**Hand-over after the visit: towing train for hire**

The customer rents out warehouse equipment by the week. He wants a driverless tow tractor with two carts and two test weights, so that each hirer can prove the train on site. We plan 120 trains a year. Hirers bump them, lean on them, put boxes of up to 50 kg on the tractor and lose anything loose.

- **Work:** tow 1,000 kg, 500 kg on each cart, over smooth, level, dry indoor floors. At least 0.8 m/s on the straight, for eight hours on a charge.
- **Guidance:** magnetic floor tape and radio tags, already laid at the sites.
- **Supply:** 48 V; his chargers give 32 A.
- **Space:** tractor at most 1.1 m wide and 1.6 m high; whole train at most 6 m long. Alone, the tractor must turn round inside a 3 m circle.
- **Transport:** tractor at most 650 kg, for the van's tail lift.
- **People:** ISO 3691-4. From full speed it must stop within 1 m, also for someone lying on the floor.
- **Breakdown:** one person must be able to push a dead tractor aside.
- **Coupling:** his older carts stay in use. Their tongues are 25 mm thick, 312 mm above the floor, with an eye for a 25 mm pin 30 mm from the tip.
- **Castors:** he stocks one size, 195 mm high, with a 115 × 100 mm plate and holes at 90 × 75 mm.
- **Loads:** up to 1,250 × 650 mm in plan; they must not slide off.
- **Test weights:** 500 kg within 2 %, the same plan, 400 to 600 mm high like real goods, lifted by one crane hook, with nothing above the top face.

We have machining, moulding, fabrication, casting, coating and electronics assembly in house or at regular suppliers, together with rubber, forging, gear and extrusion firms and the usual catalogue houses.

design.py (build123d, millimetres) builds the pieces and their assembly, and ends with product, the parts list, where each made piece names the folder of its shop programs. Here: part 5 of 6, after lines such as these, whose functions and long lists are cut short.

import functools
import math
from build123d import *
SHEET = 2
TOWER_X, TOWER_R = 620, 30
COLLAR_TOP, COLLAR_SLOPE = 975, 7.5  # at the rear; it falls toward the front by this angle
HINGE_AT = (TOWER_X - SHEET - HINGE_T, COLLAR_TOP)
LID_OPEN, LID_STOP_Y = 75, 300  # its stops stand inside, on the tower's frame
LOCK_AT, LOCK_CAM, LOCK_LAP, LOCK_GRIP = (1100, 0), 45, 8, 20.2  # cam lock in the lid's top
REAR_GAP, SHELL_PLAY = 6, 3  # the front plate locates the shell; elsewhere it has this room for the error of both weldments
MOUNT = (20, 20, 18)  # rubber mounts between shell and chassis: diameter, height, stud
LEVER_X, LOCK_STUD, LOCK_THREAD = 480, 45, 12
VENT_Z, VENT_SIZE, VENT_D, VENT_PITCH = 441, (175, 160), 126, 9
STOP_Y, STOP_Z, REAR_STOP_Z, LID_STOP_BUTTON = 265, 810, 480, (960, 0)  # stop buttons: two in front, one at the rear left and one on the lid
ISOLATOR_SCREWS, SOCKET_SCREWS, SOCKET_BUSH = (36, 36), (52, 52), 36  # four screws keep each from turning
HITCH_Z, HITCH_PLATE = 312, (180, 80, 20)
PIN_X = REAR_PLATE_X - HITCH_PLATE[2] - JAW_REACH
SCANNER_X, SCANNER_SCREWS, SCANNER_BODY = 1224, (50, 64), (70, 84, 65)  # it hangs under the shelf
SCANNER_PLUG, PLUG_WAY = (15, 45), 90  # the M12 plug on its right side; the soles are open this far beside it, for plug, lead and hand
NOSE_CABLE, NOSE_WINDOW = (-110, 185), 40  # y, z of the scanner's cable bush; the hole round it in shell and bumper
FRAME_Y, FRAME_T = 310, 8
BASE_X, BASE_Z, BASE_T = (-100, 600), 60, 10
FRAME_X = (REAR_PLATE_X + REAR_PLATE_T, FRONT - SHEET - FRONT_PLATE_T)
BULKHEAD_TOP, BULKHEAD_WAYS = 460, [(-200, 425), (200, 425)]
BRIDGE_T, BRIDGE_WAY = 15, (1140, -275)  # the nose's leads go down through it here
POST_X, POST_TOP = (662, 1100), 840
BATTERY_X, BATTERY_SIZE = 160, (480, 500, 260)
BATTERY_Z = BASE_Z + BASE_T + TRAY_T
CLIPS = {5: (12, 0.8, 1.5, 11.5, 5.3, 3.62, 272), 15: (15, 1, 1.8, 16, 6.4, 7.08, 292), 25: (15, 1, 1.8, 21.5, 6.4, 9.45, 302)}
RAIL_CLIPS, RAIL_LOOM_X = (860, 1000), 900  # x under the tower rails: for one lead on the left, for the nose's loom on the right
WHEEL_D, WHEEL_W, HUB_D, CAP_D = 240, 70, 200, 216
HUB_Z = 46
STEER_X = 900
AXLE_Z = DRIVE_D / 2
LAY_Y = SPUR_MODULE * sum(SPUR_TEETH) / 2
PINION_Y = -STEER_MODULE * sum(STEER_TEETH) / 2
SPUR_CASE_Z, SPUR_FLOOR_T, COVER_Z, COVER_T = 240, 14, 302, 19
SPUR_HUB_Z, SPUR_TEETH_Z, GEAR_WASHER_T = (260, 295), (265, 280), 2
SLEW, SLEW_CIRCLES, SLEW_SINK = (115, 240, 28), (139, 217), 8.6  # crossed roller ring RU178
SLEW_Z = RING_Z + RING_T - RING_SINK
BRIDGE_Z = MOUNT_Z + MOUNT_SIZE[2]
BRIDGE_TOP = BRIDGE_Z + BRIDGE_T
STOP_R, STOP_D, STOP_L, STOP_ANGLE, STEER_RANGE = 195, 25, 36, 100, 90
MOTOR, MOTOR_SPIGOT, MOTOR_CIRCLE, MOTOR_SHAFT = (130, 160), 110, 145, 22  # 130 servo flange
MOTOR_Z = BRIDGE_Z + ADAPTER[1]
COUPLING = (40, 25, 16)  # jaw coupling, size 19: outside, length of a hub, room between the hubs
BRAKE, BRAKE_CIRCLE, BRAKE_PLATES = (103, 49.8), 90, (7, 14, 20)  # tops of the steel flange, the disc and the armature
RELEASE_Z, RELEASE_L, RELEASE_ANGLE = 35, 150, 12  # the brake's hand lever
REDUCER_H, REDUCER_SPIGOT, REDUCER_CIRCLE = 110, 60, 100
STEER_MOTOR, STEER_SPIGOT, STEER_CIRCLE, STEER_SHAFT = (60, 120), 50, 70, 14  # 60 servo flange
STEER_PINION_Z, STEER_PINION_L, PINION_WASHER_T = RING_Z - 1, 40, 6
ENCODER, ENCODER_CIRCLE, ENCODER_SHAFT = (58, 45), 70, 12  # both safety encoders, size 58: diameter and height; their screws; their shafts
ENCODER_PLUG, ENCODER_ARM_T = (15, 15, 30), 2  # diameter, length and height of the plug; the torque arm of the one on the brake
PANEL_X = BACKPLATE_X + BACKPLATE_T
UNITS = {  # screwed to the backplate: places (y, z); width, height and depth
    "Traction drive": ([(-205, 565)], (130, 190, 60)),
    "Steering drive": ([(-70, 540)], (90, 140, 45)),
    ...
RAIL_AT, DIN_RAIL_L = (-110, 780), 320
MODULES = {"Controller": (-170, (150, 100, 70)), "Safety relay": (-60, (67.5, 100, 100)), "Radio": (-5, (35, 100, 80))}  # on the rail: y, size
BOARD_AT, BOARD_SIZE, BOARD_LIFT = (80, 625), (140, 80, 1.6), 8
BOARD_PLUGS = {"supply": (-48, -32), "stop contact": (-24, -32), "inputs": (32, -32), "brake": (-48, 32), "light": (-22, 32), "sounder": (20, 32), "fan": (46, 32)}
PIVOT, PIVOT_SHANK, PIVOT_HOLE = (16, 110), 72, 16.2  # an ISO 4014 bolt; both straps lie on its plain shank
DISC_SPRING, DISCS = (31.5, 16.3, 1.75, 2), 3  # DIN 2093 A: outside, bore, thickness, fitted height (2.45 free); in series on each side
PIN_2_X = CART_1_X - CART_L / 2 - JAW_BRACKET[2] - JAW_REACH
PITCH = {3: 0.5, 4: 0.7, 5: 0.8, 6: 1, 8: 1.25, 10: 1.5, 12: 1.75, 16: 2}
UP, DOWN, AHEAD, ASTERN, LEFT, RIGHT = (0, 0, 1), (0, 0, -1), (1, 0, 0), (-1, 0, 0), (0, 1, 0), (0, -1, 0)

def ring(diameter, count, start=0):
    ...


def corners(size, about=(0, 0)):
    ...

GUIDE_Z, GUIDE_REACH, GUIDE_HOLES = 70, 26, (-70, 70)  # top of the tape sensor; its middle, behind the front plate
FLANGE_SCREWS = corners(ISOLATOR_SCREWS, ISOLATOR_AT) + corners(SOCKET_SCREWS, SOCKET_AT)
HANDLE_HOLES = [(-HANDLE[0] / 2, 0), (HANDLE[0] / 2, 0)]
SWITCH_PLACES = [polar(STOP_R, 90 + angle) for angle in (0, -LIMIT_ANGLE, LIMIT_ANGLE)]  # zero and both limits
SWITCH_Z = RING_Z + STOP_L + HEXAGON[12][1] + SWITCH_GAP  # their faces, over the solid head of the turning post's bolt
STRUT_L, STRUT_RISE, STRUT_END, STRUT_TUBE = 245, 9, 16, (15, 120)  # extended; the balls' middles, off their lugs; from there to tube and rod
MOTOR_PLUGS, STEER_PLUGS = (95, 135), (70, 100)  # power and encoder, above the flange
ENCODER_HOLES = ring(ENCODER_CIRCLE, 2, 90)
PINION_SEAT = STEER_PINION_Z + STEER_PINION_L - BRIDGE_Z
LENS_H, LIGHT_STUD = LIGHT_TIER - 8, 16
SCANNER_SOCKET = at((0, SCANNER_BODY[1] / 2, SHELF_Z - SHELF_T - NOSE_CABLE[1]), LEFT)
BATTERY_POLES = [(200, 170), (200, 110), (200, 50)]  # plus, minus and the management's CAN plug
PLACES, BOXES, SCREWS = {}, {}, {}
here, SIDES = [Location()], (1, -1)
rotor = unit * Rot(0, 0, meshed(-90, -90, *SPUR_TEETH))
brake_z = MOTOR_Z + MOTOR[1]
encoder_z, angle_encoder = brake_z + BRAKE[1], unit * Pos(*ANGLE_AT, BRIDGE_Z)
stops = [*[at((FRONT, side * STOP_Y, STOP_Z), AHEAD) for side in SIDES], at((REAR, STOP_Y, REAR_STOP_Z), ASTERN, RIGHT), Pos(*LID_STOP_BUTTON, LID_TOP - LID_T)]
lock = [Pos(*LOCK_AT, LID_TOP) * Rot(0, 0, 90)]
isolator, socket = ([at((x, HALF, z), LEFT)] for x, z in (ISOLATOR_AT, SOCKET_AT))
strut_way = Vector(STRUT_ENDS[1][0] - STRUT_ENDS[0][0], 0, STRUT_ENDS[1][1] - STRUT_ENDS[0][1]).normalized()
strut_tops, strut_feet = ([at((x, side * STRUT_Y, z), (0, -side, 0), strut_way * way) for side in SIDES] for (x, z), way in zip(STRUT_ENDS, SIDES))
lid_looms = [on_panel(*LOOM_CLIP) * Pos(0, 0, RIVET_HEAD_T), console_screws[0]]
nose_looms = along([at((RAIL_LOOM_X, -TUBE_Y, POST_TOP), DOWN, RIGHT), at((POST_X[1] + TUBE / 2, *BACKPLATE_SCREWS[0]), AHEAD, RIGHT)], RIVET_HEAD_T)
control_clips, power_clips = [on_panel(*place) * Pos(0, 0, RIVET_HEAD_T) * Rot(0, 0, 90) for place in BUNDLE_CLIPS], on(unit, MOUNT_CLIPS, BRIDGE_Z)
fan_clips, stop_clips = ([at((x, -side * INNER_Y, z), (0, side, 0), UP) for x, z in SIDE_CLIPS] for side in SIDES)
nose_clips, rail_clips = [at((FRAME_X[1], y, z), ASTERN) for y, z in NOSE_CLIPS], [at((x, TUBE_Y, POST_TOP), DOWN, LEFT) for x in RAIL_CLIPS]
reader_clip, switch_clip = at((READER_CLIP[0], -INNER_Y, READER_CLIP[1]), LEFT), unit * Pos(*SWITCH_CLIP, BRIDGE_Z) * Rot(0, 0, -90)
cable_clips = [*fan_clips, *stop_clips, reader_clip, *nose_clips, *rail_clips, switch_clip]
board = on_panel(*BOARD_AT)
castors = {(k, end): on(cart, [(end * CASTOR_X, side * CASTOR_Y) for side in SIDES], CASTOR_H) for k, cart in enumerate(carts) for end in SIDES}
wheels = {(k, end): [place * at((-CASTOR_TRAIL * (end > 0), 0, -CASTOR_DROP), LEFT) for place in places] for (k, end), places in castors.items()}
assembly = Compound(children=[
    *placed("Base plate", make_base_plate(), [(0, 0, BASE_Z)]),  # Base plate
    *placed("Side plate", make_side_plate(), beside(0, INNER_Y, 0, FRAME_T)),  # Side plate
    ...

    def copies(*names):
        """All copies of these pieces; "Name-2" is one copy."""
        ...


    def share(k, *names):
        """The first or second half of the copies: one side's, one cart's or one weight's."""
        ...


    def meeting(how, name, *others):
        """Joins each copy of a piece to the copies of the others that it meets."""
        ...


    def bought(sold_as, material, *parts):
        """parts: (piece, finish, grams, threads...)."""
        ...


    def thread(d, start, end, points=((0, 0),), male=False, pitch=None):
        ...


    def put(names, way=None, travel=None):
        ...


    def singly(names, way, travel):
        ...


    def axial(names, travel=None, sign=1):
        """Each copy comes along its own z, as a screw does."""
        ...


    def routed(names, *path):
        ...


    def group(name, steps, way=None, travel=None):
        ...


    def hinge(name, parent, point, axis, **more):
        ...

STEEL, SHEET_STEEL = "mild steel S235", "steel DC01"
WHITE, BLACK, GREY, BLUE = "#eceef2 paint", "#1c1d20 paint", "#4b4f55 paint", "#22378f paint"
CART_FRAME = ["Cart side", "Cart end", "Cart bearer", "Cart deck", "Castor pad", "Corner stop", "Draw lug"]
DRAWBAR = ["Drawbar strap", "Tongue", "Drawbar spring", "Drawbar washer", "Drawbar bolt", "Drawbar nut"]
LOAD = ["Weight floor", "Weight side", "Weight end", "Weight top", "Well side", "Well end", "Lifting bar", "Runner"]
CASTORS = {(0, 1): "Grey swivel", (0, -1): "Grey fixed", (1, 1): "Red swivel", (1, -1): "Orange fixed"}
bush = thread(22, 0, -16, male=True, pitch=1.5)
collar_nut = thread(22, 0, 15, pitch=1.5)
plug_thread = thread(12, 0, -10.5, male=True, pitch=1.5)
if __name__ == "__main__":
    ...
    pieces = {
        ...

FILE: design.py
        "Axle bolt nut": {"bought": "ISO7040 M12"}, "Drawbar nut": {"bought": "ISO7040 M16"}, "Tie nut": {"bought": "ISO7040 M8"}, "Tie rod": {"bought": "ROD M8x290"},
        "Fan nut": {"bought": "ISO10511 M4"}, "Speaker nut": {"bought": "ISO10511 M3"}, "Eye nut": {"bought": "ISO4035 M12"}, "Drawbar washer": {"bought": "ISO7089 M16"},
        "Shell nut": {"bought": "CLINCH M4"}, "Console nut": {"bought": "CLINCH M4"}, "Coupling screw": {"bought": "ISO4026 M5x8"}, "Angle pinion screw": {"bought": "ISO4026 M5x8"},
        "Dowel": {"bought": "ISO2338 8x20"}, "Standoff": {"bought": "STANDOFF M3x12"}, "O-ring": {"bought": "ORING 155x3", "material": "rubber NBR"},
        "Foot bearing inner": {"bought": "BEARING 6002"}, "Foot bearing outer": {"bought": "BEARING 6002"},
        **bought("sealed ball bearing 6007-2RS, 35 x 62 x 14", "bearing steel 100Cr6", ("Neck bearing inner", "ground steel", 55), ("Neck bearing outer", "ground steel", 100)),
        **bought("taper roller bearing 30207, 35 x 72 x 18.25", "bearing steel 100Cr6", *[(f"{where} {part}", "ground steel", grams) for where in ("Hub", "Shaft") for part, grams in (("cup", 106), ("cone", 214))]),
        **bought("taper roller bearing 30205, 25 x 52 x 16.25", "bearing steel 100Cr6", ("Lay cup", "ground steel", 50), ("Lay cone", "ground steel", 100)),
        **bought("sealed angular contact ball bearing 7205 B-2RS, 25 x 52 x 15, greased for life", "bearing steel 100Cr6", ("Top bearing inner", "ground steel", 55), ("Top bearing outer", "ground steel", 75)),
        **bought("bolted crossed roller bearing 115 x 240 x 28, static 135 kN", "bearing steel 100Cr6", ("Slewing outer race", "ground steel", 3971), ("Slewing inner race", "ground steel", 2829, thread(8, SLEW[2], 0, ring(SLEW_CIRCLES[0], 12)))),
        **bought("rotary shaft seal 45 x 72 x 8, type A, nbr", "rubber NBR", ("Hub seal", "black rubber", 30)),
        **bought("rotary shaft seal 50 x 65 x 8, type A, nbr", "rubber NBR", ("Wheel seal", "black rubber", 20)),
        **bought("shaft nut KM6, M30 x 1.5", "steel C45", ("Axle nut", "blackened steel", 43, thread(30, 0, 7, pitch=1.5))),
        **bought("tab washer MB6, DIN 5406", SHEET_STEEL, ("Tab washer", "steel", 8)),
        **bought("support washer 30 x 42 x 2.5, DIN 988", "spring steel", ("Axle washer", "steel", 13)),
        **bought("support washer 25 x 35 x 2, DIN 988", "spring steel", ("Gear washer", "steel", 7)),
        **bought("bearing shim 62 x 72 x 0.5, steel", "spring steel", ("Shaft shim", "steel", 4)),
        **bought("bearing shim 46 x 52 x 0.5, steel", "spring steel", ("Lay shim", "steel", 2)),
        **bought("press-on polyurethane tyre 240 x 70, bore 200, 900 kg", "polyurethane 92 Shore A on a steel band", ("Rear tyre", "#2a2b2d plastic", 2300)),
        **bought("antistatic press-on polyurethane tyre 230 x 80, bore 180, 1120 kg", "polyurethane 92 Shore A on a steel band", ("Drive tyre", "#8a4a22 plastic", 2700)),
        # the bevel set comes from a gear cutter, made to these drawings
        **bought("bevel crown gear, module 2.5, 60 teeth, case-hardened and lapped", "case-hardening steel 16MnCr5", ("Crown gear", "steel", 1890)),
        **bought("bevel pinion shaft, module 2.5, 15 teeth, case-hardened and lapped", "case-hardening steel 16MnCr5", ("Bevel pinion", "steel", 660)),
        **bought("diamond locating pin, hardened and ground, shank 8 p6 x 7, collar 10 x 1.8, head 7.96 x 9 with two lands of 2", "bearing steel 100Cr6", ("Diamond pin", "ground steel", 6)),
        **bought("parallel key DIN 6885 A 10 x 8 x 50", "steel C45", ("Crown key", "steel", 30)),
        **bought("parallel key DIN 6885 A 10 x 8 x 36", "steel C45", ("Hub key", "steel", 21)),
        **bought("parallel key DIN 6885 A 8 x 7 x 32", "steel C45", ("Gear key", "steel", 13)),
        **bought("parallel key DIN 6885 A 6 x 6 x 20", "steel C45", ("Coupling key", "steel", 5)),
        **bought("jaw coupling size 19, bores 22 with keyways, 17 N m, 34 peak", STEEL,
                 ("Coupling hub", "blackened steel", 190, [{"male": False, "d": 5, "pitch": PITCH[5], "from": [-COUPLING[0] / 2, 0, COUPLING[1] / 2], "to": [-MOTOR_SHAFT / 2, 0, COUPLING[1] / 2]}]), ("Coupling spider", "red plastic", 8)),
        **bought("hexagon bolt M16 x 110 with plain shank, ISO 4014, 8.8", "bolt steel 23MnB4", ("Drawbar bolt", "zinc steel", 205, thread(PIVOT[0], -PIVOT_SHANK, -PIVOT[1], male=True))),
        **bought("disc spring 31.5 x 16.3 x 1.75 to DIN 2093 A, 2.45 high when free, 3350 N as fitted", "spring steel", ("Drawbar spring", "blackened steel", 8)),
        **bought("rubber buffer mount 20 x 20 M6, stud 18 mm and tapped hole", STEEL, ("Shell mount", "black rubber", 20, thread(6, 0, -MOUNT[2], male=True), thread(6, MOUNT[1], MOUNT[1] - 6))),
        "Circlip": {"bought": "external circlip DIN 471, 25 x 1.2", "material": "spring steel", "finish": "blackened steel", "grams": 2, "flexible": True},
        **bought("hexagon weld nut M8", STEEL, ("Weld nut", GREY, 5, thread(8, 0, 6.5))),
        **bought("wide washer ISO 7093 for M8", STEEL, ("Skid washer", "zinc steel", 6)),
        **bought("wide washer ISO 7093 for M6", STEEL, ("Handle washer", "zinc steel", 3)),
        **bought("thick washer DIN 7349 for M6", STEEL, ("Post washer", "zinc steel", 4.6), ("Stay washer", "zinc steel", 4.6)),
        **bought("blind rivet nut M6, flat head, sheet 3-5.5, steel", STEEL, ("Rivet nut", "zinc steel", 5, thread(6, -10, -16.5))),
        **bought("P-clip 5 mm, band 12 wide, rubber-lined steel, M5", STEEL, ("Cable clip", "zinc steel", 4.2), ("Cable clip liner", "black rubber", 0.6)),
        **bought("P-clip 15 mm, band 15 wide, rubber-lined steel, M6", STEEL, ("Loom clip", "zinc steel", 10), ("Loom clip liner", "black rubber", 2.4)),
        **bought("rubber-lined cable clamp DIN 3016-1, 25 x 15, long legs, M6", STEEL, ("Bundle clip", "zinc steel", 14.9), ("Bundle clip liner", "black rubber", 3.4)),
        **bought("ribbed plug for square tube 30 x 30 x 4", "LDPE", ("Tube plug", "black plastic", 5)),
        **bought("fan guard 120 mm", "ABS", ("Fan guard", "black plastic", 30)),
        **bought("thick shaft end washer 9 x 30 x 6", STEEL, ("Pinion washer", "zinc steel", 13)),
        **bought("magnetic screw plug DIN 910 M12 x 1.5 with copper ring", STEEL, ("Drain plug", "zinc steel", 22, plug_thread)),
        **bought("breather plug M12 x 1.5 with copper ring", "brass C360", ("Breather", "brass", 20, plug_thread)),
        **bought("taper screw plug DIN906 M10x1, steel, hexagon socket 5", STEEL, ("Level plug", "blackened steel", 4, thread(10, 0, -8, male=True, pitch=1))),
        **bought("servo motor 48 V 1570 W, 5 N m, 3000 rpm, 130 flange, with magnetic encoder", "aluminium, iron and copper", ("Traction motor", "black paint", 5600, thread(5, MOTOR[1], MOTOR[1] - 16, ring(BRAKE_CIRCLE, 3))), ("Traction rotor", "steel", 2600)),
        **bought("spring-applied brake 24 V 25 W, set to 6 N m, bore 19, with steel flange, a latching hand release, and switches on armature and release", STEEL,
                 ("Brake body", "zinc steel", 1439, thread(4, BRAKE[1], BRAKE[1] - 8, ENCODER_HOLES)), ("Brake armature", "steel", 348), ("Brake disc", "blackened steel", 144), ("Brake lever", "zinc steel", 110)),
        **bought("servo motor 48 V 400 W, 1.27 N m, 3000 rpm, 60 flange, with absolute encoder", "aluminium, iron and copper", ("Steering motor", "black paint", 1000), ("Steering rotor", "steel", 400)),
        **bought("safety encoder 24 V, sine and cosine, 1024 lines, PL d, size 58, keyed hollow shaft 12", "aluminium and steel", ("Wheel encoder", "aluminium", 190), ("Wheel encoder hub", "steel", 60)),
        **bought("absolute multiturn safety encoder 24 V, SSI with sine and cosine, PL d, size 58, bearing neck 50, keyed shaft 12", "aluminium and steel", ("Angle encoder", "aluminium", 380), ("Angle encoder shaft", "steel", 120)),
        **bought("planetary reducer 35:1, size 90, 110 N m rated, 176 peak", "steel", ("Reducer case", "aluminium", 2200, thread(5, REDUCER_H, REDUCER_H - 14, ring(STEER_CIRCLE, 4, 45))), ("Reducer input", "steel", 200),
                 ("Reducer output", "steel", 800, thread(8, PINION_SEAT - STEER_PINION_L + 1, PINION_SEAT - STEER_PINION_L + 23))),
        **bought("inductive proximity sensor M12 x 1, 24 V, range 4 mm", "brass C360", ("Steering switch", "nickel", 30, thread(12, 0, 50, male=True, pitch=1))),
        **bought("thin nut M12 x 1", "brass C360", *[(name, "nickel", 4, thread(12, 0, 4, pitch=1)) for name in ("Switch nut", "Aerial nut")]),
        **bought("LiFePO4 battery 48 V 150 Ah with management on CAN, 150 A fuse and thermistors", "steel case and cells", ("Battery", "#2f5f8f paint", 78000)),
        **bought("rubber grommet for a 40 mm hole, 8 mm panel", "rubber EPDM", ("Bulkhead grommet", "black rubber", 12)),
        **bought("push-in cable bush for a 25 mm hole, bore 18", "rubber EPDM", ("Cable bush", "black rubber", 5)),
        **bought("magnetic tape guide sensor 24 V, CAN, 180 wide", "aluminium", ("Tape sensor", "black paint", 300, thread(5, 0, -12, [(0, y) for y in GUIDE_HOLES]))),
        **bought("RFID floor tag reader 24 V", "ABS", ("Tag reader", "black plastic", 200)),
        **bought("safety laser scanner 24 V, 270 degrees, 3 m, with switched stop and warning fields", "aluminium and PC", ("Scanner", "#e8b800 plastic", 600, thread(5, 0, 10, corners(SCANNER_SCREWS)),
                 [{"male": True, "d": 12, "pitch": 1, "from": list(SCANNER_SOCKET.position), "to": list(SCANNER_SOCKET.position + Vector(LEFT) * 10)}])),
        **bought("M12 plug, 8 poles, keyed, moulded onto its lead", "PA6", ("Scanner plug", "black plastic", 15, thread(12, 0, 10, pitch=1))),
        **bought("self-adhesive safety contact edge 24 V, two channels, 24 x 32", "rubber EPDM", ("Safety edge", "black rubber", 800)),
        **bought("servo drive 48 V, 45 A, 120 A peak, CAN, with 24 V logic input and safe torque off", "aluminium", ("Traction drive", "black anodised aluminium", 1700)),
        **bought("servo drive 48 V, 12 A, 36 A peak, CAN, with 24 V logic input and safe torque off", "aluminium", ("Steering drive", "black anodised aluminium", 600)),
        **bought("DC contactor 48 V 150 A, coil 24 V, with mirror contact and precharge", "PBT-GF30 V0", ("Contactor", "grey plastic", 450)),
        **bought("fuse holder 80 V with a fuse of 100 A", "PBT-GF30 V0", ("Main fuse", "red plastic", 150)),
        **bought("three-way fuse block 80 V with fuses of 40 A, 20 A and 10 A", "PBT-GF30 V0", ("Fuse block", "black plastic", 130)),
        **bought("DC-DC converter 48 V to 24 V, 200 W", "aluminium", ("Converter", "aluminium", 650)),
        **bought("DIN rail 35 x 7.5, 320 long", "galvanised steel DX51D", ("DIN rail", "zinc steel", 110)),
        **bought("AGV controller 24 V 12 W, CAN and Ethernet, with rail clip", "PC-ABS V0", ("Controller", "grey plastic", 700)),
        **bought("programmable safety relay 24 V, PL e, twelve two-channel inputs, motion module for two safety encoders, delayed outputs and CAN, with rail clip", "PC-ABS V0", ("Safety relay", "yellow plastic", 450)),
        **bought("WLAN radio 24 V 5 W, with rail clip", "PC-ABS V0", ("Radio", "#2f5f8f plastic", 250)),
        **bought("axial fan 120 x 120 x 38, 24 V 7 W, 185 m3/h", "PBT-GF30", ("Fan", "black plastic", 300)),
        **bought("voice and warning sounder 24 V 5 W", "ABS", ("Speaker", "black plastic", 150)),
        **bought("emergency stop mushroom button, 22 mm, with locating lug and two NC contacts", "PA6", ("Stop button", "red plastic", 28, bush), ("Stop contacts", "grey plastic", 32, collar_nut)),
        **bought("battery isolator switch 48 V 150 A, flange with four holes 36 x 36", "PA6", ("Isolator knob", "red plastic", 50, bush), ("Isolator contacts", "black plastic", 250, collar_nut)),
        **bought("flanged charging socket 80 V 63 A, finger-safe, with pilot contact and cap", "PA6-GF30 V0",
                 ("Charge socket", "black plastic", 150, thread(SOCKET_BUSH, 0, -16, male=True, pitch=1.5)), ("Socket hood", "black plastic", 60, thread(SOCKET_BUSH, 0, 15, pitch=1.5))),
        **bought("push button 22 mm, 24 V, 1 NO", "PA6", ("Start button", "black plastic", 25, bush), ("Start contacts", "grey plastic", 20, collar_nut)),
        **bought("whip aerial 2.4 GHz, M12 foot", "ABS", ("Aerial", "grey plastic", 40, thread(12, 0, -12, male=True, pitch=1))),
        **bought("LED stack light 24 V 6 W, three tiers, 85 mm", "PC", ("Stack light", "black plastic", 500, thread(22, 0, -LIGHT_STUD, male=True, pitch=1.5)), ("Green lens", "#35e0a0 plastic", 60), ("Amber lens", "#e07a1e plastic", 60), ("Red lens", "#b0102e plastic", 60)),
        **bought("lock nut M22 x 1.5", "PA6", ("Light nut", "black plastic", 5, thread(22, 0, 7, pitch=1.5))),
        **bought("touch screen 7 inch, 24 V 6 W", "ABS and glass", ("Touch screen", "#30363d plastic", 550)),
        **bought("cast stainless hinge 75 x 75, for M6", "stainless steel 316", ("Fixed leaf", "black paint", 160), ("Lid leaf", "black paint", 120)),
        **bought("friction gas spring 6/15, stroke 90, length 245, 50 N, holds 180 N either way, end damped, ball sockets", STEEL, ("Strut tube", "black paint", 66), ("Strut rod", "chrome", 34), ("Strut stud", "zinc steel", 6, thread(6, 0, -10, male=True))),
        **bought("polyurethane stop bush 20 x 22 on a steel sleeve, for M8", "polyurethane on a steel sleeve", ("Stop peg", "black plastic", 12)),
        **bought("combination panel lock M19 x 20, three dials, with a screwed-on cam 45 long", "zinc", ("Lock barrel", "black paint", 80, thread(19, 0, -20, male=True, pitch=1)), ("Lock plug", "black paint", 30, thread(4, -LOCK_GRIP, 6 - LOCK_GRIP)), ("Lock cam", "zinc steel", 13),
                 ("Lock nut", "zinc steel", 3, thread(19, 0, 3, pitch=1))),
        **bought("bow handle 120, bar 12, tapped M6", "aluminium 6061-T6", ("Lid handle", "black anodised aluminium", 55, thread(6, 0, 14, HANDLE_HOLES))),
        **bought("clamping lever with captive stud M8 x 45", "zinc", ("Deck lock", "#6a6d70 paint", 350, thread(8, LOCK_THREAD - LOCK_STUD, -LOCK_STUD, male=True))),
        **bought("eye bolt DIN 580 M12", STEEL, ("Eye bolt", "zinc steel", 180, thread(12, 0, -20, male=True))),
        "Pin clip": {"bought": "R-clip, 4 mm wire, for a 25 mm pin", "material": "spring steel", "finish": "zinc steel", "grams": 16, "flexible": True},
    }
    for name in ("Cable clip liner", "Loom clip liner", "Bundle clip liner"):
        pieces[name] |= {"material": "rubber EPDM", "flexible": True}
    for name in ("Hinge screw", "Lid screw"):
        pieces[name] |= {"finish": "zinc steel"}
    pieces["Coupling spider"] |= {"material": "TPU"}
    for (k, end), kind in CASTORS.items():
        steel, middle, rim = {"Grey": ("zinc steel", "#c9cbc8 plastic", "#9b9c98 plastic"), "Red": ("zinc steel", "#8d9097 plastic", "#7a1e32 plastic"), "Orange": ("black paint", "black plastic", "#e0782a plastic")}[kind.split()[0]]
        frame = [(f"{kind} plate", steel, 600), (f"{kind} fork", steel, 800)] if end > 0 else [(f"{kind} bracket", steel, 1100)]
        sold_as = f"{kind.lower()} castor 150 x 44, polyurethane, plate 115 x 100, 300 kg"
        pieces |= bought(sold_as, STEEL, *frame) | bought(sold_as, "PA6", (f"{kind} centre", middle, 450)) | bought(sold_as, "polyurethane", (f"{kind} tread", rim, 350))

    bodies = {
        "frame": copies("Base plate"),
        "steering": copies("Bevel case", "Seal cap", "Seal cap screw", "Wheel seal", "Shaft cup", "Shaft shim", "Lay shim", "Side cover", "O-ring", "Side cover screw", "Drain plug", "Lay cup", "Top bearing outer", "Spur case", "Level plug", "Dowel", "Diamond pin", "Neck screw", "Foot bearing outer", "Neck bearing outer",
                           "Case cover", "Cover screw", "Breather", "Ring gear", "Slewing outer race", "Ring screw", "Stop post-1", "Stop screw-1"),
        "drive wheel": copies("Wheel shaft", "Shaft cone", "Crown key", "Crown gear", "Hub key", "Wheel hub", "End washer", "Hub washer", "End bolt", "Drive rim", "Drive tyre", "Wheel bolt"),
        "lay shaft": copies("Bevel pinion", "Lay cone", "Lay spacer", "Gear key", "Spur gear", "Gear washer", "Top bearing inner", "Circlip"),
        "traction rotor": copies("Pinion shaft", "Foot bearing inner", "Neck bearing inner", "Coupling key", "Coupling hub", "Coupling spider", "Coupling screw", "Traction rotor", "Brake disc", "Wheel encoder hub"),
        "brake release": copies("Brake lever"),
        "steering pinion": copies("Reducer output", "Steering pinion", "Pinion washer", "Pinion screw"),
        "angle pinion": copies("Angle encoder shaft", "Angle pinion", "Angle pinion screw"),
        "steering rotor": copies("Steering rotor", "Reducer input"),
        **{f"{side} wheel": share(k, "Rear hub", "Rear tyre", "Hub cup", "Hub seal", "Hub cap") for k, side in enumerate(("left", "right"))},
        "lid": copies("Tower lid", "Lid liner", "Lid leaf", "Lid pad", "Lid screw", "Strut arm", "Strut stud-1", "Strut stud-2", "Console", "Console back", "Console cheek", "Console floor", "Console screw", "Cable bush-3", "Loom clip-2", "Loom clip liner-2",
                      "Console nut", "Touch screen", "Screen screw", "Start button", "Start contacts", "Aerial", "Aerial nut", "Stack light", "Green lens", "Amber lens", "Red lens", "Light nut",
                      "Stop button-4", "Stop contacts-4", "Stop peg", "Peg screw", "Lock barrel", "Lock nut", "Lid handle", "Handle washer", "Handle screw"),
        "lid lock": copies("Lock plug", "Lock cam", "Lock screw"),
        **{f"{side} strut {part}": [f"Strut {part}-{k + 1}"] for k, side in enumerate(("left", "right")) for part in ("tube", "rod")},
        # each pivot's lock nut is run down until its six disc springs touch, whatever the steel between them measures, and then 1 1/3 turns on: 2.7 of their 4.2 mm, 3.3 kN
        # their friction, 15 N m (12 after 0.5 of wear), holds the bar up against its 7 N m, and lets it give over a bump; taken as fast
        "first cart": share(0, *CART_FRAME, *DRAWBAR, "Castor bolt", *LOAD) + copies("Grey swivel plate", "Grey fixed bracket", "Jaw bracket", "Cart jaw", "Cart stop", "Hitch pin-2", "Pin clip-2"),
        "second cart": share(1, *CART_FRAME, *DRAWBAR, "Castor bolt", *LOAD) + copies("Red swivel plate", "Orange fixed bracket"),
    }
    joints = [
        hinge("steering", "frame", (STEER_X, 0, SLEW_Z + SLEW[2] / 2), UP, range=[-STEER_RANGE, STEER_RANGE]),
        hinge("drive wheel", "steering", (STEER_X, 0, AXLE_Z), LEFT),
        hinge("lay shaft", "steering", (STEER_X, LAY_Y, SPUR_HUB_Z[0]), UP),
        hinge("traction rotor", "steering", (STEER_X, 0, COVER_Z), UP),
        hinge("steering pinion", "frame", (STEER_X, PINION_Y, BRIDGE_Z), UP),
        hinge("angle pinion", "frame", angle_encoder.position, UP),
        hinge("steering rotor", "frame", (STEER_X, PINION_Y, BRIDGE_Z + REDUCER_H), UP),
        *[hinge(f"{name} wheel", "frame", (0, side * (FRAME_Y + HUB_Z + WHEEL_W / 2), WHEEL_D / 2), LEFT) for name, side in zip(("left", "right"), SIDES)],
        hinge("brake release", "frame", (STEER_X, 0, brake_z + RELEASE_Z), RIGHT, range=[0, RELEASE_ANGLE], holds_by=["Brake lever-1", "Brake body-1"]),
        # the gas springs' friction holds the lid wherever it is let go: its weight asks from 165 N of each to -120 N
        hinge("lid", "frame", (HINGE_AT[0], 0, HINGE_AT[1]), RIGHT, range=[0, LID_OPEN], holds_by=["Strut tube-1", "Strut rod-1"], after={"lid lock": 90}),
        hinge("lid lock", "lid", lock[0].position, UP, range=[0, 90]),
        hinge("first cart", "frame", (PIN_X, 0, HITCH_Z), UP, range=[-81, 81]),
        hinge("second cart", "first cart", (PIN_2_X, 0, HITCH_Z), UP, range=[-96, 96]),
    ]
    ball = lambda place: list((place * Pos(0, 0, STRUT_RISE)).position)
    for side, top in zip(("left", "right"), strut_tops):
        joints += [hinge(f"{side} strut tube", "lid", ball(top), RIGHT), {**hinge(f"{side} strut rod", f"{side} strut tube", ball(top), strut_way), "type": "slide", "range": [-4, 85]}]
    rolling = [["drive wheel", "Drive tyre-1"], ["left wheel", "Rear tyre-1"], ["right wheel", "Rear tyre-2"]]
    for (k, end), kind in CASTORS.items():
        for n, side in enumerate(("left", "right")):
            carrier, name = ("first cart", "second cart")[k], f"cart {k + 1} {'front' if end > 0 else 'rear'} {side}"
            if end > 0:
                bodies[f"{name} swivel"] = [f"{kind} fork-{n + 1}"]
                joints.append(hinge(f"{name} swivel", carrier, castors[k, end][n].position, UP))
                carrier = f"{name} swivel"
            bodies[f"{name} wheel"] = [f"{kind} centre-{n + 1}", f"{kind} tread-{n + 1}"]
            joints.append(hinge(f"{name} wheel", carrier, wheels[k, end][n].position, LEFT))
            rolling.append([f"{name} wheel", f"{kind} tread-{n + 1}"])

    frame_nuts, backplate_nuts = copies("Rivet nut")[:-3], copies("Rivet nut")[-3:]

    # Screws in tapped holes are set with medium thread locker. The gear cases' faces, the seal cap, the wheel hub's washer and the screws that reach the oil get flange sealant.
    # The cases are filled with gear oil through the breather's hole, up to the level plug, where the spur gear dips; the two bearings above it are sealed and greased.
    # Shims are chosen for 0.12 of backlash in the bevel set and no play in the bearings that they set. The backlash shim lies behind the seal cap, its mate in the side cover.
    # Wheel seal and backlash shim are changed from outside, with the wheel and its hub off; no pressed ring is moved for them.
    joins = [
        # MIG fillets
        *meeting("weld", "Side plate", "Base plate", "Rear plate", "Front plate", "Bulkhead", "Drive bridge", "Deck rail", "Side post", "Corner post"),
        *meeting("weld", "Base plate", "Bulkhead", "Battery tray"), *meeting("weld", "Drive bridge", "Bulkhead", "Front plate", "Tower post"),
        *meeting("weld", "Deck rail", "Weld nut"), *meeting("weld", "Cross rail", "Deck rail", "Tower rail", "Lock keeper"), *meeting("weld", "Tower rail", "Tower post", "Strut lug", "Lid stop"), *meeting("weld", "Lid pad", "Strut arm"),
        *meeting("weld", "Hitch jaw", "Hitch plate", "Hitch stop"), *meeting("weld", "Cart jaw", "Cart stop", "Jaw bracket"), *meeting("weld", "Bumper back", "Bumper shelf", "Bumper sole"),
        *meeting("weld", "Bumper band", "Bumper shelf", "Bumper sole"), *meeting("weld", "Edge carrier", "Bumper sole"),
        *meeting("weld", "Cart side", "Cart end", "Cart bearer", "Castor pad", "Corner stop"), *meeting("weld", "Cart end", "Castor pad", "Jaw bracket", "Draw lug"),
        *meeting("weld", "Cart deck", "Cart side", "Cart end", "Cart bearer"),
        *meeting("weld", "Weight floor", "Weight side", "Weight end", "Runner"), *meeting("weld", "Weight side", "Weight end"),
        *meeting("weld", "Weight top", "Weight side", "Weight end", "Well side", "Well end"), *meeting("weld", "Well side", "Well end", "Lifting bar"),
        # TIG seams, ground flush
        *[[f"{side} panel-1", f"{other}-1", "weld"] for side in ("Left", "Right") for other in ("Rear panel", "Front panel", "Tower back", "Collar")],
        *meeting("weld", "Collar back", "Collar", "Tower back", "Hinge bar"), ["Hinge bar-1", "Collar-1", "weld"], *meeting("weld", "Console cheek", "Console", "Console back", "Console floor"), ["Console back-1", "Console-1", "weld"],
        # stitch and spot welds
        *[[f"{side} panel-1", f"{bar}-{k + 1}", "weld"] for k, side in enumerate(("Left", "Right")) for bar in ("Side ledge", "Shell stay")], ["Rear panel-1", "Rear ledge-1", "weld"], ["Front panel-1", "Collar-1", "weld"],
        *meeting("weld", "Deck lid", "Deck rib", "Deck tongue", "Weld nut"),
        *meeting("crimp", "Rivet nut", "Tower rail", "Tower post"), *[[nut, "Backplate-1", "crimp"] for nut in backplate_nuts],  # set with a pulling tool
        *meeting("press", "Shell nut", "Rear panel", "Front panel"), *[[nut, "Left panel-1", "press"] for nut in copies("Shell nut")[-len(FLANGE_SCREWS):]], *meeting("press", "Console nut", "Console"),
        *meeting("press", "Rear hub", "Rear tyre", "Hub cup", "Hub seal", "Hub cap"), *meeting("press", "Backplate", "Standoff"), *meeting("press", "Tube plug", "Deck rail", "Tower rail"),
        *[[f"{a}", f"{b}", "press"] for a, b in (
            ("Drive rim-1", "Drive tyre-1"), ("Seal cap-1", "Wheel seal-1"),
            ("Wheel shaft-1", "Shaft cone-1"), ("Wheel shaft-1", "Shaft cone-2"), ("Bevel pinion-1", "Lay cone-1"), ("Bevel pinion-1", "Top bearing inner-1"),
            ("Pinion shaft-1", "Foot bearing inner-1"), ("Pinion shaft-1", "Neck bearing inner-1"),
            ("Front plate-1", "Cable bush-1"), ("Base plate-1", "Cable bush-2"), ("Tower lid-1", "Cable bush-3"), ("Drive bridge-1", "Cable bush-4"))],
        # the ram holds each diamond pin by its flats, with its lands square to the line to its dowel
        *[[seat, f"{pin}-{k + 1}", "press"] for k, seat in enumerate(copies("Bevel case", "Spur case", "Case cover")) for pin in ("Dowel", "Diamond pin")],
        ["Safety edge-1", "Edge carrier-1", "glue"],
        *meeting("clamp", "DIN rail", *MODULES), *meeting("clamp", "Hitch pin", "Pin clip"),
        *meeting("rests", "Runner", "Cart deck"), ["Hitch pin-1", "Hitch jaw-2", "rests"], ["Hitch pin-2", "Cart jaw-2", "rests"],
    ]

    def rear_wheel(k):
        way, back = (LEFT, RIGHT)[k], (RIGHT, LEFT)[k]
        hub, tyre_, seal, *ends = share(k, "Rear hub", "Rear tyre", "Hub seal", "Axle washer", "Tab washer", "Axle nut", "Hub cap")
        inner, outer = ([f"Hub cup-{n}", f"Hub cone-{n}"] for n in (2 * k + 1, 2 * k + 2))
        return group(f"rear wheel {k + 1}", put(hub) + put(tyre_, way, 80) + put(inner, back, 40) + put(seal, back, 20) + put(f"Hub spacer-{k + 1}", way, 50) + put(outer, way, 40), way, 80) + singly(ends, way, 20)

    def cart(k):
        mine = lambda *names: share(k, *names)
        sides, ends, straps = mine("Cart side"), mine("Cart end"), mine("Drawbar strap")
        steps = put(sides[0]) + put(ends, RIGHT, 60) + put(mine("Cart bearer"), UP, 70) + put(sides[1], RIGHT, 60) + put(mine("Castor pad"), DOWN, 20) + put(mine("Cart deck"), UP, 60) + put(mine("Corner stop"), UP, 20)
        steps += singly([] if k else ["Jaw bracket", "Cart jaw", "Cart stop"], ASTERN, 80) + put(mine("Draw lug"), AHEAD, 20)
        for end in SIDES:
            parts = ("plate", "fork", "centre", "tread") if end > 0 else ("bracket", "centre", "tread")
            steps += [step for n in (1, 2) for step in put([f"{CASTORS[k, end]} {part}-{n}" for part in parts], DOWN, 20)]
        steps += [step for n, side in enumerate((-1, 1)) for step in routed(mine("Castor bolt")[n::2], (0, 0, -20), (0, 40 * side, 0), (0, 0, -200))]
        steps += put(straps[0], LEFT, 20) + put(straps[1], RIGHT, 20) + put(mine("Tongue"), AHEAD, 60)
        steps += [step for n in range(DISCS) for step in axial(mine("Drawbar spring")[n::DISCS], 10, (-1) ** n)]
        steps += axial(mine("Drawbar bolt"), PIVOT[1] + 5) + axial(mine("Drawbar washer"), 40) + axial(mine("Drawbar nut"), 35)
        left_wall, right_wall = mine("Well side")
        well = put(mine("Weight top")) + singly([*mine("Well end"), left_wall], DOWN, 240) + put(mine("Lifting bar"), UP, 60) + put(right_wall, RIGHT, 20)
        weight = put(mine("Weight floor")) + put(mine("Runner"), DOWN, 20) + singly(mine("Weight end", "Weight side"), UP, 540) + group(f"well {k + 1}", well, UP, 260)
        return group(f"cart {k + 1}", steps, ASTERN, 100) + put(f"Hitch pin-{k + 1}", UP, 110) + put(f"Pin clip-{k + 1}", AHEAD, 50) + group(f"weight {k + 1}", weight, UP, 80)

    chassis = (put("Base plate") + put("Battery tray", UP, 20) + put("Bulkhead", UP, 20) + put("Side plate-1", LEFT, 20) + put("Drive bridge", UP, 100) + put("Side plate-2", RIGHT, 20) + put("Rear plate", ASTERN, 20)
               + put("Front plate", AHEAD, 20) + put("Deck rail", UP, 40) + put("Weld nut-1", RIGHT, 30) + put("Tower post", UP, 40) + put("Tower rail", UP, 40) + put("Cross rail", UP, 40) + put(["Strut lug", "Lid stop", "Lock keeper"], UP, 20)
               + axial("Side post", 20) + axial("Corner post", 30))
    # inner rings are pressed onto their shafts with a sleeve; no press goes through a ball or a roller
    lay_shaft = put("Bevel pinion") + put(["Lay cup", "Lay cone"], UP, 120) + put("Lay spacer", UP, 110)
    input_shaft = (put("Pinion shaft") + put(["Foot bearing inner", "Foot bearing outer"], DOWN, 15) + put(["Neck bearing inner", "Neck bearing outer"], UP, 50)
                   + put("Coupling key", Plane(rotor).x_dir, 10) + put("Coupling hub-1", UP, 30) + axial("Coupling screw-1", 12) + put("Coupling spider", UP, 20))
    wheel_shaft = put("Wheel shaft") + put(["Shaft cup-1", "Shaft cone-1"], RIGHT, 65) + put(["Crown key", "Hub key"], UP, 10)
    gearbox = (put("Bevel case") + group("wheel shaft", wheel_shaft, RIGHT, 120) + put("Crown gear", LEFT, 110) + put(["Shaft cup-2", "Shaft cone-2"], LEFT, 50) + put("End washer", LEFT, 30) + axial("End bolt-1")
               + put("Lay shim-1", UP, 50) + group("lay shaft", lay_shaft, UP, 90) + put("Shaft shim-1", RIGHT, 50) + put("Seal cap", RIGHT, 50) + axial("Seal cap screw")
               + put("Wheel seal", RIGHT, 40) + put("Wheel hub", RIGHT, 50) + put("Hub washer", RIGHT, 10) + axial("End bolt-2")
               + group("side cover", put("Side cover") + put("Shaft shim-2", RIGHT, 20) + put("O-ring", RIGHT, 40), LEFT, 50) + axial("Side cover screw") + put("Drain plug", LEFT, 20)
               + put(["Dowel-1", "Diamond pin-1"], UP, 20) + put("Spur case", UP, 90) + axial("Neck screw") + put("Level plug", LEFT, 15)
               + put("Gear key", RIGHT, 10) + put("Spur gear", UP, 70) + put("Gear washer", UP, 30) + put(["Top bearing inner", "Top bearing outer"], UP, 30) + put("Circlip", UP, 10) + put("Lay shim-2", UP, 10)
               + [{"group": "input shaft", "steps": input_shaft}] + routed(["@input shaft"], (0, 0, 10), (0, -6, 0), (0, 0, 70))
               + put(["Dowel-2", "Diamond pin-2"], UP, 20) + put("Case cover", UP, 80) + axial("Cover screw") + put(["Dowel-3", "Diamond pin-3"], UP, 20)
               + put("Breather", UP, 20) + put("Stop post-1", UP, 20) + axial("Stop screw-1") + put("Ring gear", UP, 60) + put(["Slewing outer race", "Slewing inner race"], UP, 40) + axial("Ring screw"))
    traction_motor = put(["Traction motor", "Traction rotor"]) + put("Coupling hub-2", DOWN, 30) + axial("Coupling screw-2", 12)

    def clipped(name, numbers, screws, travel=30):
        """P-clips, each with its liner, and then their screws."""
        return [step for n in numbers for step in put([f"{name}-{n}", f"{name} liner-{n}"], Plane(PLACES[name][n - 1]).z_dir, travel)] + axial(screws)

    steering_gear = (put(["Reducer case", "Reducer input", "Reducer output"]) + put("Steering pinion", DOWN, 50) + put("Pinion washer", DOWN, 10) + axial("Pinion screw")
                     + put(["Steering motor", "Steering rotor"], UP, 40) + axial("Steering motor screw"))
    angle_unit = put(["Angle encoder", "Angle encoder shaft"]) + put("Angle pinion", DOWN, 40) + axial("Angle pinion screw", 12)
    drive_unit = (gearbox + put("Ring seat", UP, 20) + group("mounting plate", put("Mounting plate") + put(["Stop post-2", "Stop post-3"], DOWN, 20) + axial(["Stop screw-2", "Stop screw-3"]), UP, 60) + axial("Race screw")
                  + put("Steering switch", UP, 25) + put("Switch nut", UP, 50) + put("Motor adapter", UP, 20) + group("traction motor", traction_motor, UP, 80) + axial("Motor screw")
                  + clipped("Bundle clip", (3, 4), "Bundle screw") + clipped("Cable clip", [len(cable_clips)], copies("Clip screw")[-1:]) + put(["Brake body", "Brake armature", "Brake disc", "Brake lever"], UP, 85)
                  + axial("Brake screw") + put(["Wheel encoder", "Wheel encoder hub"], UP, 35) + axial("Wheel encoder screw") + group("angle encoder", angle_unit, UP, 70) + axial("Angle encoder screw")
                  + group("steering gear", steering_gear, UP, 90) + axial("Reducer screw") + group("drive wheel", put("Drive rim") + put("Drive tyre", RIGHT, 90), RIGHT, 100) + axial("Wheel bolt"))
    backplate = (put("Backplate") + put(backplate_nuts, AHEAD, 25) + put("Standoff", ASTERN, 20) + put("DIN rail", AHEAD, 20) + axial("Rail screw") + singly(["Radio", "Safety relay", "Controller"], RIGHT, 350) + put(list(UNITS), AHEAD, 20)
                 + axial("Unit screw") + put("Signal board", AHEAD, 20) + axial("Board screw") + clipped("Loom clip", [1], "Loom screw-3") + clipped("Bundle clip", (1, 2), ["Loom screw-4", "Loom screw-5"]))
    shell = (put("Left panel") + put(["Rear panel", "Front panel", "Tower back"], RIGHT, 20) + put("Right panel", RIGHT, 20) + put("Collar", UP, 40) + put("Collar back", ASTERN, 20) + put("Hinge bar", AHEAD, 20)
             + put(["Side ledge", "Rear ledge", "Shell stay"], DOWN, 20) + axial("Shell nut", 10)
             + put("Speaker", LEFT, 20) + axial("Speaker screw") + axial("Speaker nut", 10) + axial([*copies("Stop button")[:3], "Isolator knob", "Charge socket"], 25) + axial("Flange screw")
             + axial([*copies("Stop contacts")[:3], "Isolator contacts", "Socket hood"], 25))
    bumper = (put("Bumper back") + put("Bumper sole", AHEAD, 20) + put("Bumper band", AHEAD, 20) + put("Bumper shelf", UP, 20) + put("Edge carrier", DOWN, 20) + put("Safety edge", AHEAD, 30)
              + put("Eye bolt", UP, 25) + put("Eye nut", DOWN, 15))
    # the scanner is plugged in under the bumper, on the spare loop of its lead, and then lifted into place
    scanner_unit = group("scanner", put("Scanner") + axial("Scanner plug", 15), DOWN, 100) + axial("Scanner screw")
    console = (put("Console") + axial("Console nut", 10) + put("Console back", ASTERN, 20) + put("Console cheek-1", LEFT, 20) + put("Console floor", DOWN, 20) + put("Console cheek-2", RIGHT, 20) + axial("Touch screen", 25) + axial("Screen screw"))
    lid = (put("Tower lid") + put("Cable bush-3", UP, 15) + put("Lid liner", DOWN, 200) + group("console", console, UP, 30) + put(["Loom clip-2", "Loom clip liner-2"], DOWN, 200) + axial("Console screw", 200)
           + put(["Stack light", "Green lens", "Amber lens", "Red lens"], UP, 25) + put(["Start button", "Stop button-4", "Aerial"], UP, 25) + put(["Lock barrel", "Lock plug"], UP, 25)
           + put(["Light nut", "Start contacts", "Stop contacts-4", "Aerial nut", "Lock nut"], DOWN, 200) + put("Lock cam", DOWN, 200) + axial("Lock screw", 200) + axial("Lid handle", 20) + axial("Handle washer", 10) + axial("Handle screw")
           + [step for n in (1, 2) for step in group(f"lid pad {n}", put(f"Lid pad-{n}") + put(f"Strut arm-{n}", AHEAD, 20), AHEAD, 20) + put([f"Fixed leaf-{n}", f"Lid leaf-{n}"], ASTERN, 20)] + axial("Lid screw")
           + axial("Stop peg", 10) + axial("Peg screw"))
    struts = [step for k, side in enumerate(SIDES) for step in routed([f"Strut tube-{k + 1}", f"Strut rod-{k + 1}", f"Strut stud-{k + 1}", f"Strut stud-{k + 3}"], (0, -180 * side, 0), (200, 0, 0), (0, 0, -300), (400, 0, 0))]
    side_clips = len(fan_clips + stop_clips) + 1
    clips = [step for n in range(1, side_clips + 1) for names in ([f"Cable clip-{n}", f"Cable clip liner-{n}"], [f"Clip screw-{n}"]) for step in routed(names, Plane(cable_clips[n - 1]).z_dir * 60, (0, 0, 650))]
    clips += clipped("Cable clip", range(side_clips + 1, len(cable_clips)), copies("Clip screw")[side_clips:-1]) + clipped("Loom clip", (3, 4), ["Loom screw-1", "Loom screw-2"])
    grille_unit = put("Rear grille") + put("Fan", AHEAD, 20) + axial("Fan screw") + put("Fan guard", AHEAD, 10) + axial("Guard screw")
    grille_unit += [step for nut, place in zip(copies("Fan nut"), PLACES["Fan nut"]) for step in routed([nut], Plane(place).z_dir * 8, (0, place.position.Y, place.position.Z - VENT_Z))]
    order = [
        *chassis, *axial(frame_nuts, 25), *clips, *axial("Tube plug", 20),
        *put("Bulkhead grommet", ASTERN, 20), *axial(["Cable bush-1", "Cable bush-2", "Cable bush-4"], 20), *axial("Stub axle", 20), *axial("Axle bolt"), *axial("Axle bolt nut", 25), *rear_wheel(0), *rear_wheel(1),
        *group("tape sensor", put("Guide bracket") + put("Tape sensor", DOWN, 20) + axial("Sensor screw"), DOWN, 80), *routed(["Bracket screw"], (-50, 0, 0), (0, 0, -110)),
        *group("drive unit", drive_unit, DOWN, 690), *axial("Bridge bolt"),
        *singly(["Ballast plate"], DOWN, 220), *axial("Ballast bolt"), *put("Skid-1", LEFT, 20), *put("Skid-2", RIGHT, 20), *axial("Skid washer", 10), *axial("Skid bolt"), *put("Tag reader", DOWN, 20), *axial("Reader screw"),
        {"group": "backplate", "steps": backplate}, *routed(["@backplate"], (14, 0, 0), (0, 700, 0)),
        *routed(share(0, "Backplate screw"), (30, 0, 0), (0, -80, 0)), *routed(share(1, "Backplate screw"), (30, 0, 0), (0, 80, 0)),
        *put("Tie rod", UP, 20), *put("Battery", UP, 540), *routed(["Battery clamp"], (0, 0, 45), (190, 0, 0), (0, 700, 0)), *put("Tie nut", UP, 30),
        *axial("Shell mount", 25), {"group": "shell", "steps": shell}, *routed(["@shell"], (0, 0, 80), (SHELL_PLAY, 0, 0), (0, 0, 1000)),
        *axial("Post washer", 10), *axial("Shell screw"), *put("Stay washer", UP, 10), *axial("Stay screw"),
        *group("hitch", put("Hitch plate") + put("Hitch jaw", ASTERN, 20) + put("Hitch stop", ASTERN, 80), ASTERN, 20), *axial("Hitch bolt"), *group("bumper", bumper, AHEAD, 200), *axial("Bumper bolt"), *scanner_unit,
        *group("grille", grille_unit, ASTERN, 60), *axial("Grille screw"),
        *routed(["Deck rim"], (-30, 0, 8), (0, 0, 60)), *axial("Deck screw"),
        {"group": "deck lid", "steps": put("Deck lid") + put(["Deck rib", "Deck tongue"], DOWN, 50) + put("Weld nut-2", UP, 20)}, *routed(["@deck lid"], (0, 17, 0), (0, 0, 60)), *put("Deck lock", UP, 60),
        {"group": "lid", "steps": lid}, *routed(["@lid"], (0, -LOCK_LAP - 2, 0), (0, 0, 200)), *axial("Hinge screw"), *struts, *put("Service cover", AHEAD, 20), *axial("Service screw"), *cart(0), *cart(1),
    ]

    # ============================================================ wiring
    # Rails
    #   48 V, 100 A: battery, isolator, 100 A fuse, two contactors in series, traction drive and fuse block; 16 mm2.
    #   48 V, 32 A:  from the charger through the 63 A socket, the third contactor, the 40 A fuse, the main fuse and the isolator to the battery; 10 mm2.
    #   48 V, 20 A:  from the contactors through the fuse block to the steering drive; 2.5 mm2.
    #   48 V, 10 A:  from the main fuse through the fuse block to the converter; 1.5 mm2.
    #   24 V, 8 A:   converter to signal board (2 A), safety relay, controller, radio and both drives' logic (0.5 A each), which feed their sensors; 1 mm2.
    #                No contactor lies in this rail: encoders, steering switches and CAN stay alive through every stop.
    # Loads and inputs; a lead to anything on the shell, the bumper or the lid ends in a keyed plug or a ring lug
    #   traction motor (40 A, 120 A peak, 4 x 10 mm2) and its encoder: traction drive
    #   steering motor (11 A, 33 A peak, 4 x 2.5 mm2), its encoder, the zero and both limit switches: steering drive
    #   brake (1.04 A, through a contact of the safety relay), stack light, sounder and fan: the signal board's MOSFETs, set by the controller
    #   the brake's plug (7.62 pitch) and the relay contact's (5.08) each fit their own header only
    #   four stop buttons, scanner, safety edge, start button, the charging socket's pilot contact, the brake's two switches and the three contactors' coils: safety relay
    #   the safety encoders on the traction motor's shaft and on the steering ring: straight to the safety relay, which also holds them against the drives' own
    #   battery management, safety relay, tape sensor, tag reader, touch screen and both drives (CAN), radio (Ethernet): controller; aerial: radio
    # Speed
    #   The scanner sees ahead only, 195 degrees, so the safety relay limits the wheel's speed by the steering angle, and switches the scanner's fields by both:
    #     steering up to                         5     15    30    90 degrees
    #     wheel                                  1.0   0.3   0.2   0.12 m/s
    #     sideways, at the bumper's wings        0.11  0.10  0.13  0.16 m/s
    #     sideways travel in a stop, after 30 ms 66    20    18    15 mm
    #   Beyond 5 degrees a wing stops within the edge's 21 mm, and the flanks behind it move slower still. Up to 5, it stays on floor that the field, 150 wider each side, has cleared.
    # Stopping
    #   The warning field slows the train. The stop field, the edge or a button gives a stop of category 1: the drive brakes at 0.9 m/s2 while the steering holds, in 0.75 m from 1 m/s.
    #   At standstill the brake's supply and both drives' torque go off; after the stop field alone the contactors stay closed, and the train goes on when the field is clear.
    #   The edge and the buttons open both contactors too. So does, at once, a missed ramp, a broken speed limit, encoders that disagree or an armature that doesn't follow its coil.
    #   With the charger plugged in or the brake's lever lifted, the drives' contactors stay open. The third closes only while the pilot contact is made, so the open socket is dead.
    def run(body, d, *points):
        """Points and directions along straights and bends of four diameters' radius, or as wide as there is room."""
        p = [Vector(point) for point in points]
        ways = [(b - a).normalized() for a, b in zip(p, p[1:])]
        room = [(b - a).length / (1 + (0 < k < len(ways) - 1)) - 0.5 for k, (a, b) in enumerate(zip(p, p[1:]))]
        marks = [(p[0], ways[0])]
        for k, corner in enumerate(p[1:-1]):
            back = min(4 * d * math.tan(math.radians(ways[k].get_angle(ways[k + 1])) / 2), *room[k:k + 2])
            marks += [(corner - ways[k] * back, ways[k]), (corner + ways[k + 1] * back, ways[k + 1])]
        return [[body, [round(v, 1) for v in point], [round(v, 3) for v in way]] for point, way in [*marks, (p[-1], ways[-1])]]

    def lead(d, colour, *points, on_lid=()):
        return {"d": d, "finish": f"{colour} rubber", "through": run("frame", d, *points) + (run("lid", d, *on_lid) if on_lid else [])}

    def terminal(name, end, y=0, k=0):
        """A plug on a unit's upper (1) or lower (-1) strip."""
        (middle, z), (_, height, depth) = (UNITS[name][0][k], UNITS[name][1]) if name in UNITS else ((MODULES[name][0], RAIL_AT[1]), MODULES[name][1])
        return Vector(PANEL_X + depth, middle + y, z + end * (height / 2 - 15))

    def plug(name):
        return (board * Pos(*BOARD_PLUGS[name], BOARD_LIFT + BOARD_SIZE[2])).position

    def out(point, x):
        """Leaves a plug toward the front, as far as x."""
        return point, (x, point.Y, point.Z)

    def into(point, x):
        return out(point, x)[::-1]

    def jumper(d, colour, a, b, x):
        return lead(d, colour, *out(a, x), *into(b, x))

    def through_bulkhead(side, y, z, x):
        """Out of the battery bay through a grommet, as far as x."""
        middle, height = BULKHEAD_WAYS[side > 0]
        return (BASE_X[1] - 45, middle + y, height + z), (x, middle + y, height + z)

    def held(clip, bore, *reaches):
        """Points along a P-clip's axis."""
        _, band, liner, reach, *_ = CLIPS[bore]
        return [(clip * Pos(-reach, far, bore / 2 + liner + band)).position for far in reaches]

    def to_lid(d, colour, source, x, lay, *ends):
        """Through the clip on the backplate, across the hinge in a slack loop, and through the clip on the lid; lay is its place in the loom."""
        (low, high), (near, far) = ([p + Vector(offset) for p in held(clip, 15, *reaches)] for clip, reaches, offset in zip(lid_looms, ((-45, 100), (45, -40)), ((*lay, 0), (lay[0], 0, lay[1]))))
        loop = [(TOWER_X + 25 + lay[0], high.Y - 170, COLLAR_TOP + 30 + lay[1]), (TOWER_X + 55 + lay[0], high.Y - 220, COLLAR_TOP + 40 + lay[1])]
        return lead(d, colour, *out(source, x), (x, low.Y, low.Z - 15), low, high, on_lid=[*loop, near, far, *ends])

    def power(lane, *places):
        """Points at these y in the bundle that crosses the mounting plate."""
        dx, dz = [(-4.7, -5.5), (4.7, -5.5), (-9.5, 1.2), (9.5, 1.2), (-4, 2.5), (4, 2.5), (0, 5.8), (-6, 7.4), (6, 7.4)][lane]
        x, _, z = held(power_clips[0], 25, 0)[0]
        return [(x + dx, y, z + dz) for y in places]

    def control(lane, y_in, y_out, x_in, x_out):
        """In from the front, along the bundle on the backplate, and out to the front again."""
        (dx, dz), (x, _, z) = [(0, 0), *ring(16, 7)][lane], held(control_clips[0], 25, 0)[0]
        return [(x_in, y_in, z + dz), (x + dx, y_in, z + dz), (x + dx, y_out, z + dz), (x_out, y_out, z + dz)]

    def bundled(d, colour, a, b, lane, y_in, y_out, x_in=810, x_out=790):
        return lead(d, colour, *out(a, x_in), *control(lane, y_in, y_out, x_in, x_out), *into(b, x_out))

    def forward(source, x, lay):
        """From the backplate through the clip under the right tower rail; lay is its place in the loom."""
        return [*out(source, x), *[p + Vector(0, *lay) for p in held(nose_looms[0], 15, RAIL_LOOM_X - x, -110)]]

    def to_nose(d, colour, source, x, lay, *ends):
        """On round the front post, through its clip, and down through the bridge."""
        high, low = (p + Vector(*lay, 0) for p in held(nose_looms[1], 15, -130, 18))
        way = [(BRIDGE_WAY[0] + lay[0], BRIDGE_WAY[1] + lay[1], z) for z in (BRIDGE_TOP + 14, BRIDGE_Z - 35)]
        return lead(d, colour, *forward(source, x, lay), (POST_X[1] - 30, high.Y + 22, STOP_Z - 30), (high.X, high.Y + 22, STOP_Z - 90), high, low, *way, *ends)

    pole = [Vector(BATTERY_X + x, y, BATTERY_Z + BATTERY_SIZE[2] + 16) for x, y in BATTERY_POLES]
    rise = lambda point, z: (point, (point.X, point.Y, z))
    behind = lambda place, depth, length, x=0: [(place * Pos(x, 0, -depth - far)).position for far in (length, 0)]  # into the back of a panel device
    motor_plug = [Vector(STEER_X - MOTOR[0] / 2 - 20, 0, MOTOR_Z + z) for z in MOTOR_PLUGS]
    steering_plug = [Vector(STEER_X - STEER_MOTOR[0] / 2 - 20, PINION_Y, BRIDGE_Z + REDUCER_H + z) for z in STEER_PLUGS]
    switch_top = [Vector(STEER_X + x, y, SWITCH_Z + 60) for x, y in SWITCH_PLACES]
    brake_plug = [Vector(STEER_X - BRAKE[0] / 2 - 12, y, brake_z + RELEASE_Z) for y in (9, -9)]  # coil, and the lever's switch
    scanner_plug = (PLACES["Scanner plug"][0] * Pos(0, 0, SCANNER_PLUG[1])).position
    spare_loop = [(SCANNER_X + x, NOSE_CABLE[0] - y, NOSE_CABLE[1] + z) for x, y, z in ((-20, 0, 0), (-20, 115, -10), (22, 115, -10), (22, 45, 0), (0, 0, 0))]  # lets the scanner drop 100
    wheel_plug = Vector(STEER_X - ENCODER[0] / 2 - ENCODER_PLUG[1], 0, encoder_z + ENCODER_PLUG[2])
    angle_plug = (angle_encoder * Pos(0, 0, ENCODER[1] + ENCODER_PLUG[1])).position
    cables = [
        # 48 V
        lead(9, "red", *rise(pole[0], 431), *through_bulkhead(1, 7, 6, 790), (815, 270, 625), *behind(isolator[0], SHEET + 60, 55, -15)),
        lead(9, "red", *out(terminal("Main fuse", 1), 800), *behind(isolator[0], SHEET + 60, 70, 15)),
        jumper(9, "red", terminal("Main fuse", -1, -7), terminal("Contactor", -1, -2, 1), 800),
        jumper(9, "red", terminal("Contactor", 1, 0, 1), terminal("Contactor", 1), 800),
        lead(9, "red", *out(terminal("Contactor", -1, -8), 795), *power(1, 20, -205), *into(terminal("Traction drive", -1, -15), 790)),
        lead(9, "black", *rise(pole[1], 431), *through_bulkhead(1, -7, 6, 700), *power(0, 185, -190), *into(terminal("Traction drive", -1, -40), 780)),
        jumper(9, "red", terminal("Main fuse", -1, 7), terminal("Fuse block", -1, 12), 780),
        lead(9, "red", *out(terminal("Contactor", -1, 10), 795), *power(1, 55, 205), *into(terminal("Fuse block", -1, -15), 795)),
        lead(4, "red", *out(terminal("Fuse block", 1, -20), 770), *power(2, 170, -40), *into(terminal("Steering drive", -1, 20), 770)),
        jumper(4, "black", terminal("Traction drive", -1, 50), terminal("Steering drive", -1, -30), 770),
        jumper(4, "red", terminal("Fuse block", 1), terminal("Converter", -1, 0), 745),
        lead(4, "black", *out(terminal("Converter", -1, -20), 785), *power(6, 160, -165), *into(terminal("Traction drive", -1, -55), 770)),
        jumper(7, "red", terminal("Fuse block", 1, 20), terminal("Contactor", -1, 0, 2), 797),
        lead(7, "red", *out(terminal("Contactor", 1, 8, 2), 862), (862, 250, 560), *behind(socket[0], SHEET + 45, 60, -12)),
        lead(7, "black", *behind(socket[0], SHEET + 45, 110)[::-1], *power(3, 190, -175), *into(terminal("Traction drive", -1, -28), 800)),
        # motors, brake and steering switches
        lead(18, "orange", *out(terminal("Traction drive", -1, 20), 790), (855, -135, 625), (745, -35, 655), *into(motor_plug[0], 742)),
        lead(6, "green", *out(terminal("Traction drive", 1, 50), 780), *into(motor_plug[1], 780)),
        lead(10, "orange", *out(terminal("Steering drive", 1, -30), 800), *into(steering_plug[0], 800)),
        lead(6, "green", *out(terminal("Steering drive", 1, -15), 822), *into(steering_plug[1], 822)),
        jumper(5, "black", plug("brake"), brake_plug[0], 790),
        lead(4, "black", *out(terminal("Steering drive", 1, 35), 780), (815, 110, 480), *rise(switch_top[0], 480)[::-1]),
        lead(4, "black", *out(terminal("Steering drive", 1, 15), 790), *held(switch_clip, 5, -140, 45), (switch_top[1].X, -60, 480), *rise(switch_top[1], 480)[::-1]),
        lead(4, "black", *out(terminal("Steering drive", 1, 25), 755), (755, switch_top[2].Y, 450), *rise(switch_top[2], 450)[::-1]),
        lead(6, "green", *out(terminal("Safety relay", -1, 27), 828), *into(wheel_plug, 828)),
        lead(6, "green", *out(terminal("Safety relay", -1, -27), 824), *rise(angle_plug, 640)[::-1]),
        # 24 V and signals
        bundled(5, "grey", terminal("Converter", 1, 30), terminal("Traction drive", 1, -45), 6, 155, -250, 772, 770),
        jumper(5, "grey", terminal("Traction drive", -1, 38), terminal("Steering drive", -1, -12), 785),
        jumper(4, "yellow", terminal("Safety relay", 1, 27), terminal("Contactor", 1, -12, 2), 795),
        jumper(5, "grey", terminal("Converter", 1, -30), plug("supply"), 740),
        bundled(5, "grey", terminal("Converter", 1, 0), terminal("Safety relay", -1, 18), 1, 140, -25, 760, 810),
        jumper(6, "grey", terminal("Safety relay", 1, -18), terminal("Controller", 1, 50), 810),
        jumper(5, "grey", terminal("Safety relay", 1, 18), terminal("Radio", 1, 8), 803),
        *[bundled(4, "yellow", terminal("Safety relay", -1, 9 + 4 * k), terminal("Contactor", 1, -15, k), 2 + k, -48 + 8 * k, 50 + 45 * k) for k in (0, 1)],
        bundled(4, "yellow", terminal("Safety relay", -1, 5), plug("stop contact"), 4, -56, 62, x_out=750),
        bundled(6, "yellow", terminal("Safety relay", -1, -18), terminal("Traction drive", 1, 30), 0, -85, -175, x_out=775),
        jumper(6, "yellow", terminal("Safety relay", -1, -12), terminal("Steering drive", 1, -5), 808),
        jumper(4, "yellow", terminal("Safety relay", -1, 1), brake_plug[1], 815),
        lead(4, "yellow", *behind(socket[0], SHEET + 45, 100, 12)[::-1], *power(8, 180, -45), (820, -55, 470), *into(terminal("Safety relay", -1, -3), 820)),
        lead(5, "yellow", *behind(stops[2], SHEET + 45, 30)[::-1], *held(stop_clips[0], 5, 30), *held(stop_clips[2], 5, -30), *through_bulkhead(1, 5, -7, 700), *power(5, 200, -55), (826, -70, 470),
             *into(terminal("Safety relay", -1, -7), 826)),
        lead(5, "yellow", *out(terminal("Safety relay", 1, 13), 820), *held(rail_clips[0], 5, -40), *held(rail_clips[1], 5, 30), *behind(stops[0], SHEET + 45, 65)),
        lead(5, "yellow", *forward(terminal("Safety relay", 1, 8), 830, (3, 3)), *behind(stops[1], SHEET + 45, 65)),
        to_nose(5, "yellow", terminal("Safety relay", 1, 3), 838, (2.6, -2), *held(nose_clips[2], 5, -35, 35), (FRAME_X[1] - 40, *NOSE_CABLE), *spare_loop, scanner_plug),
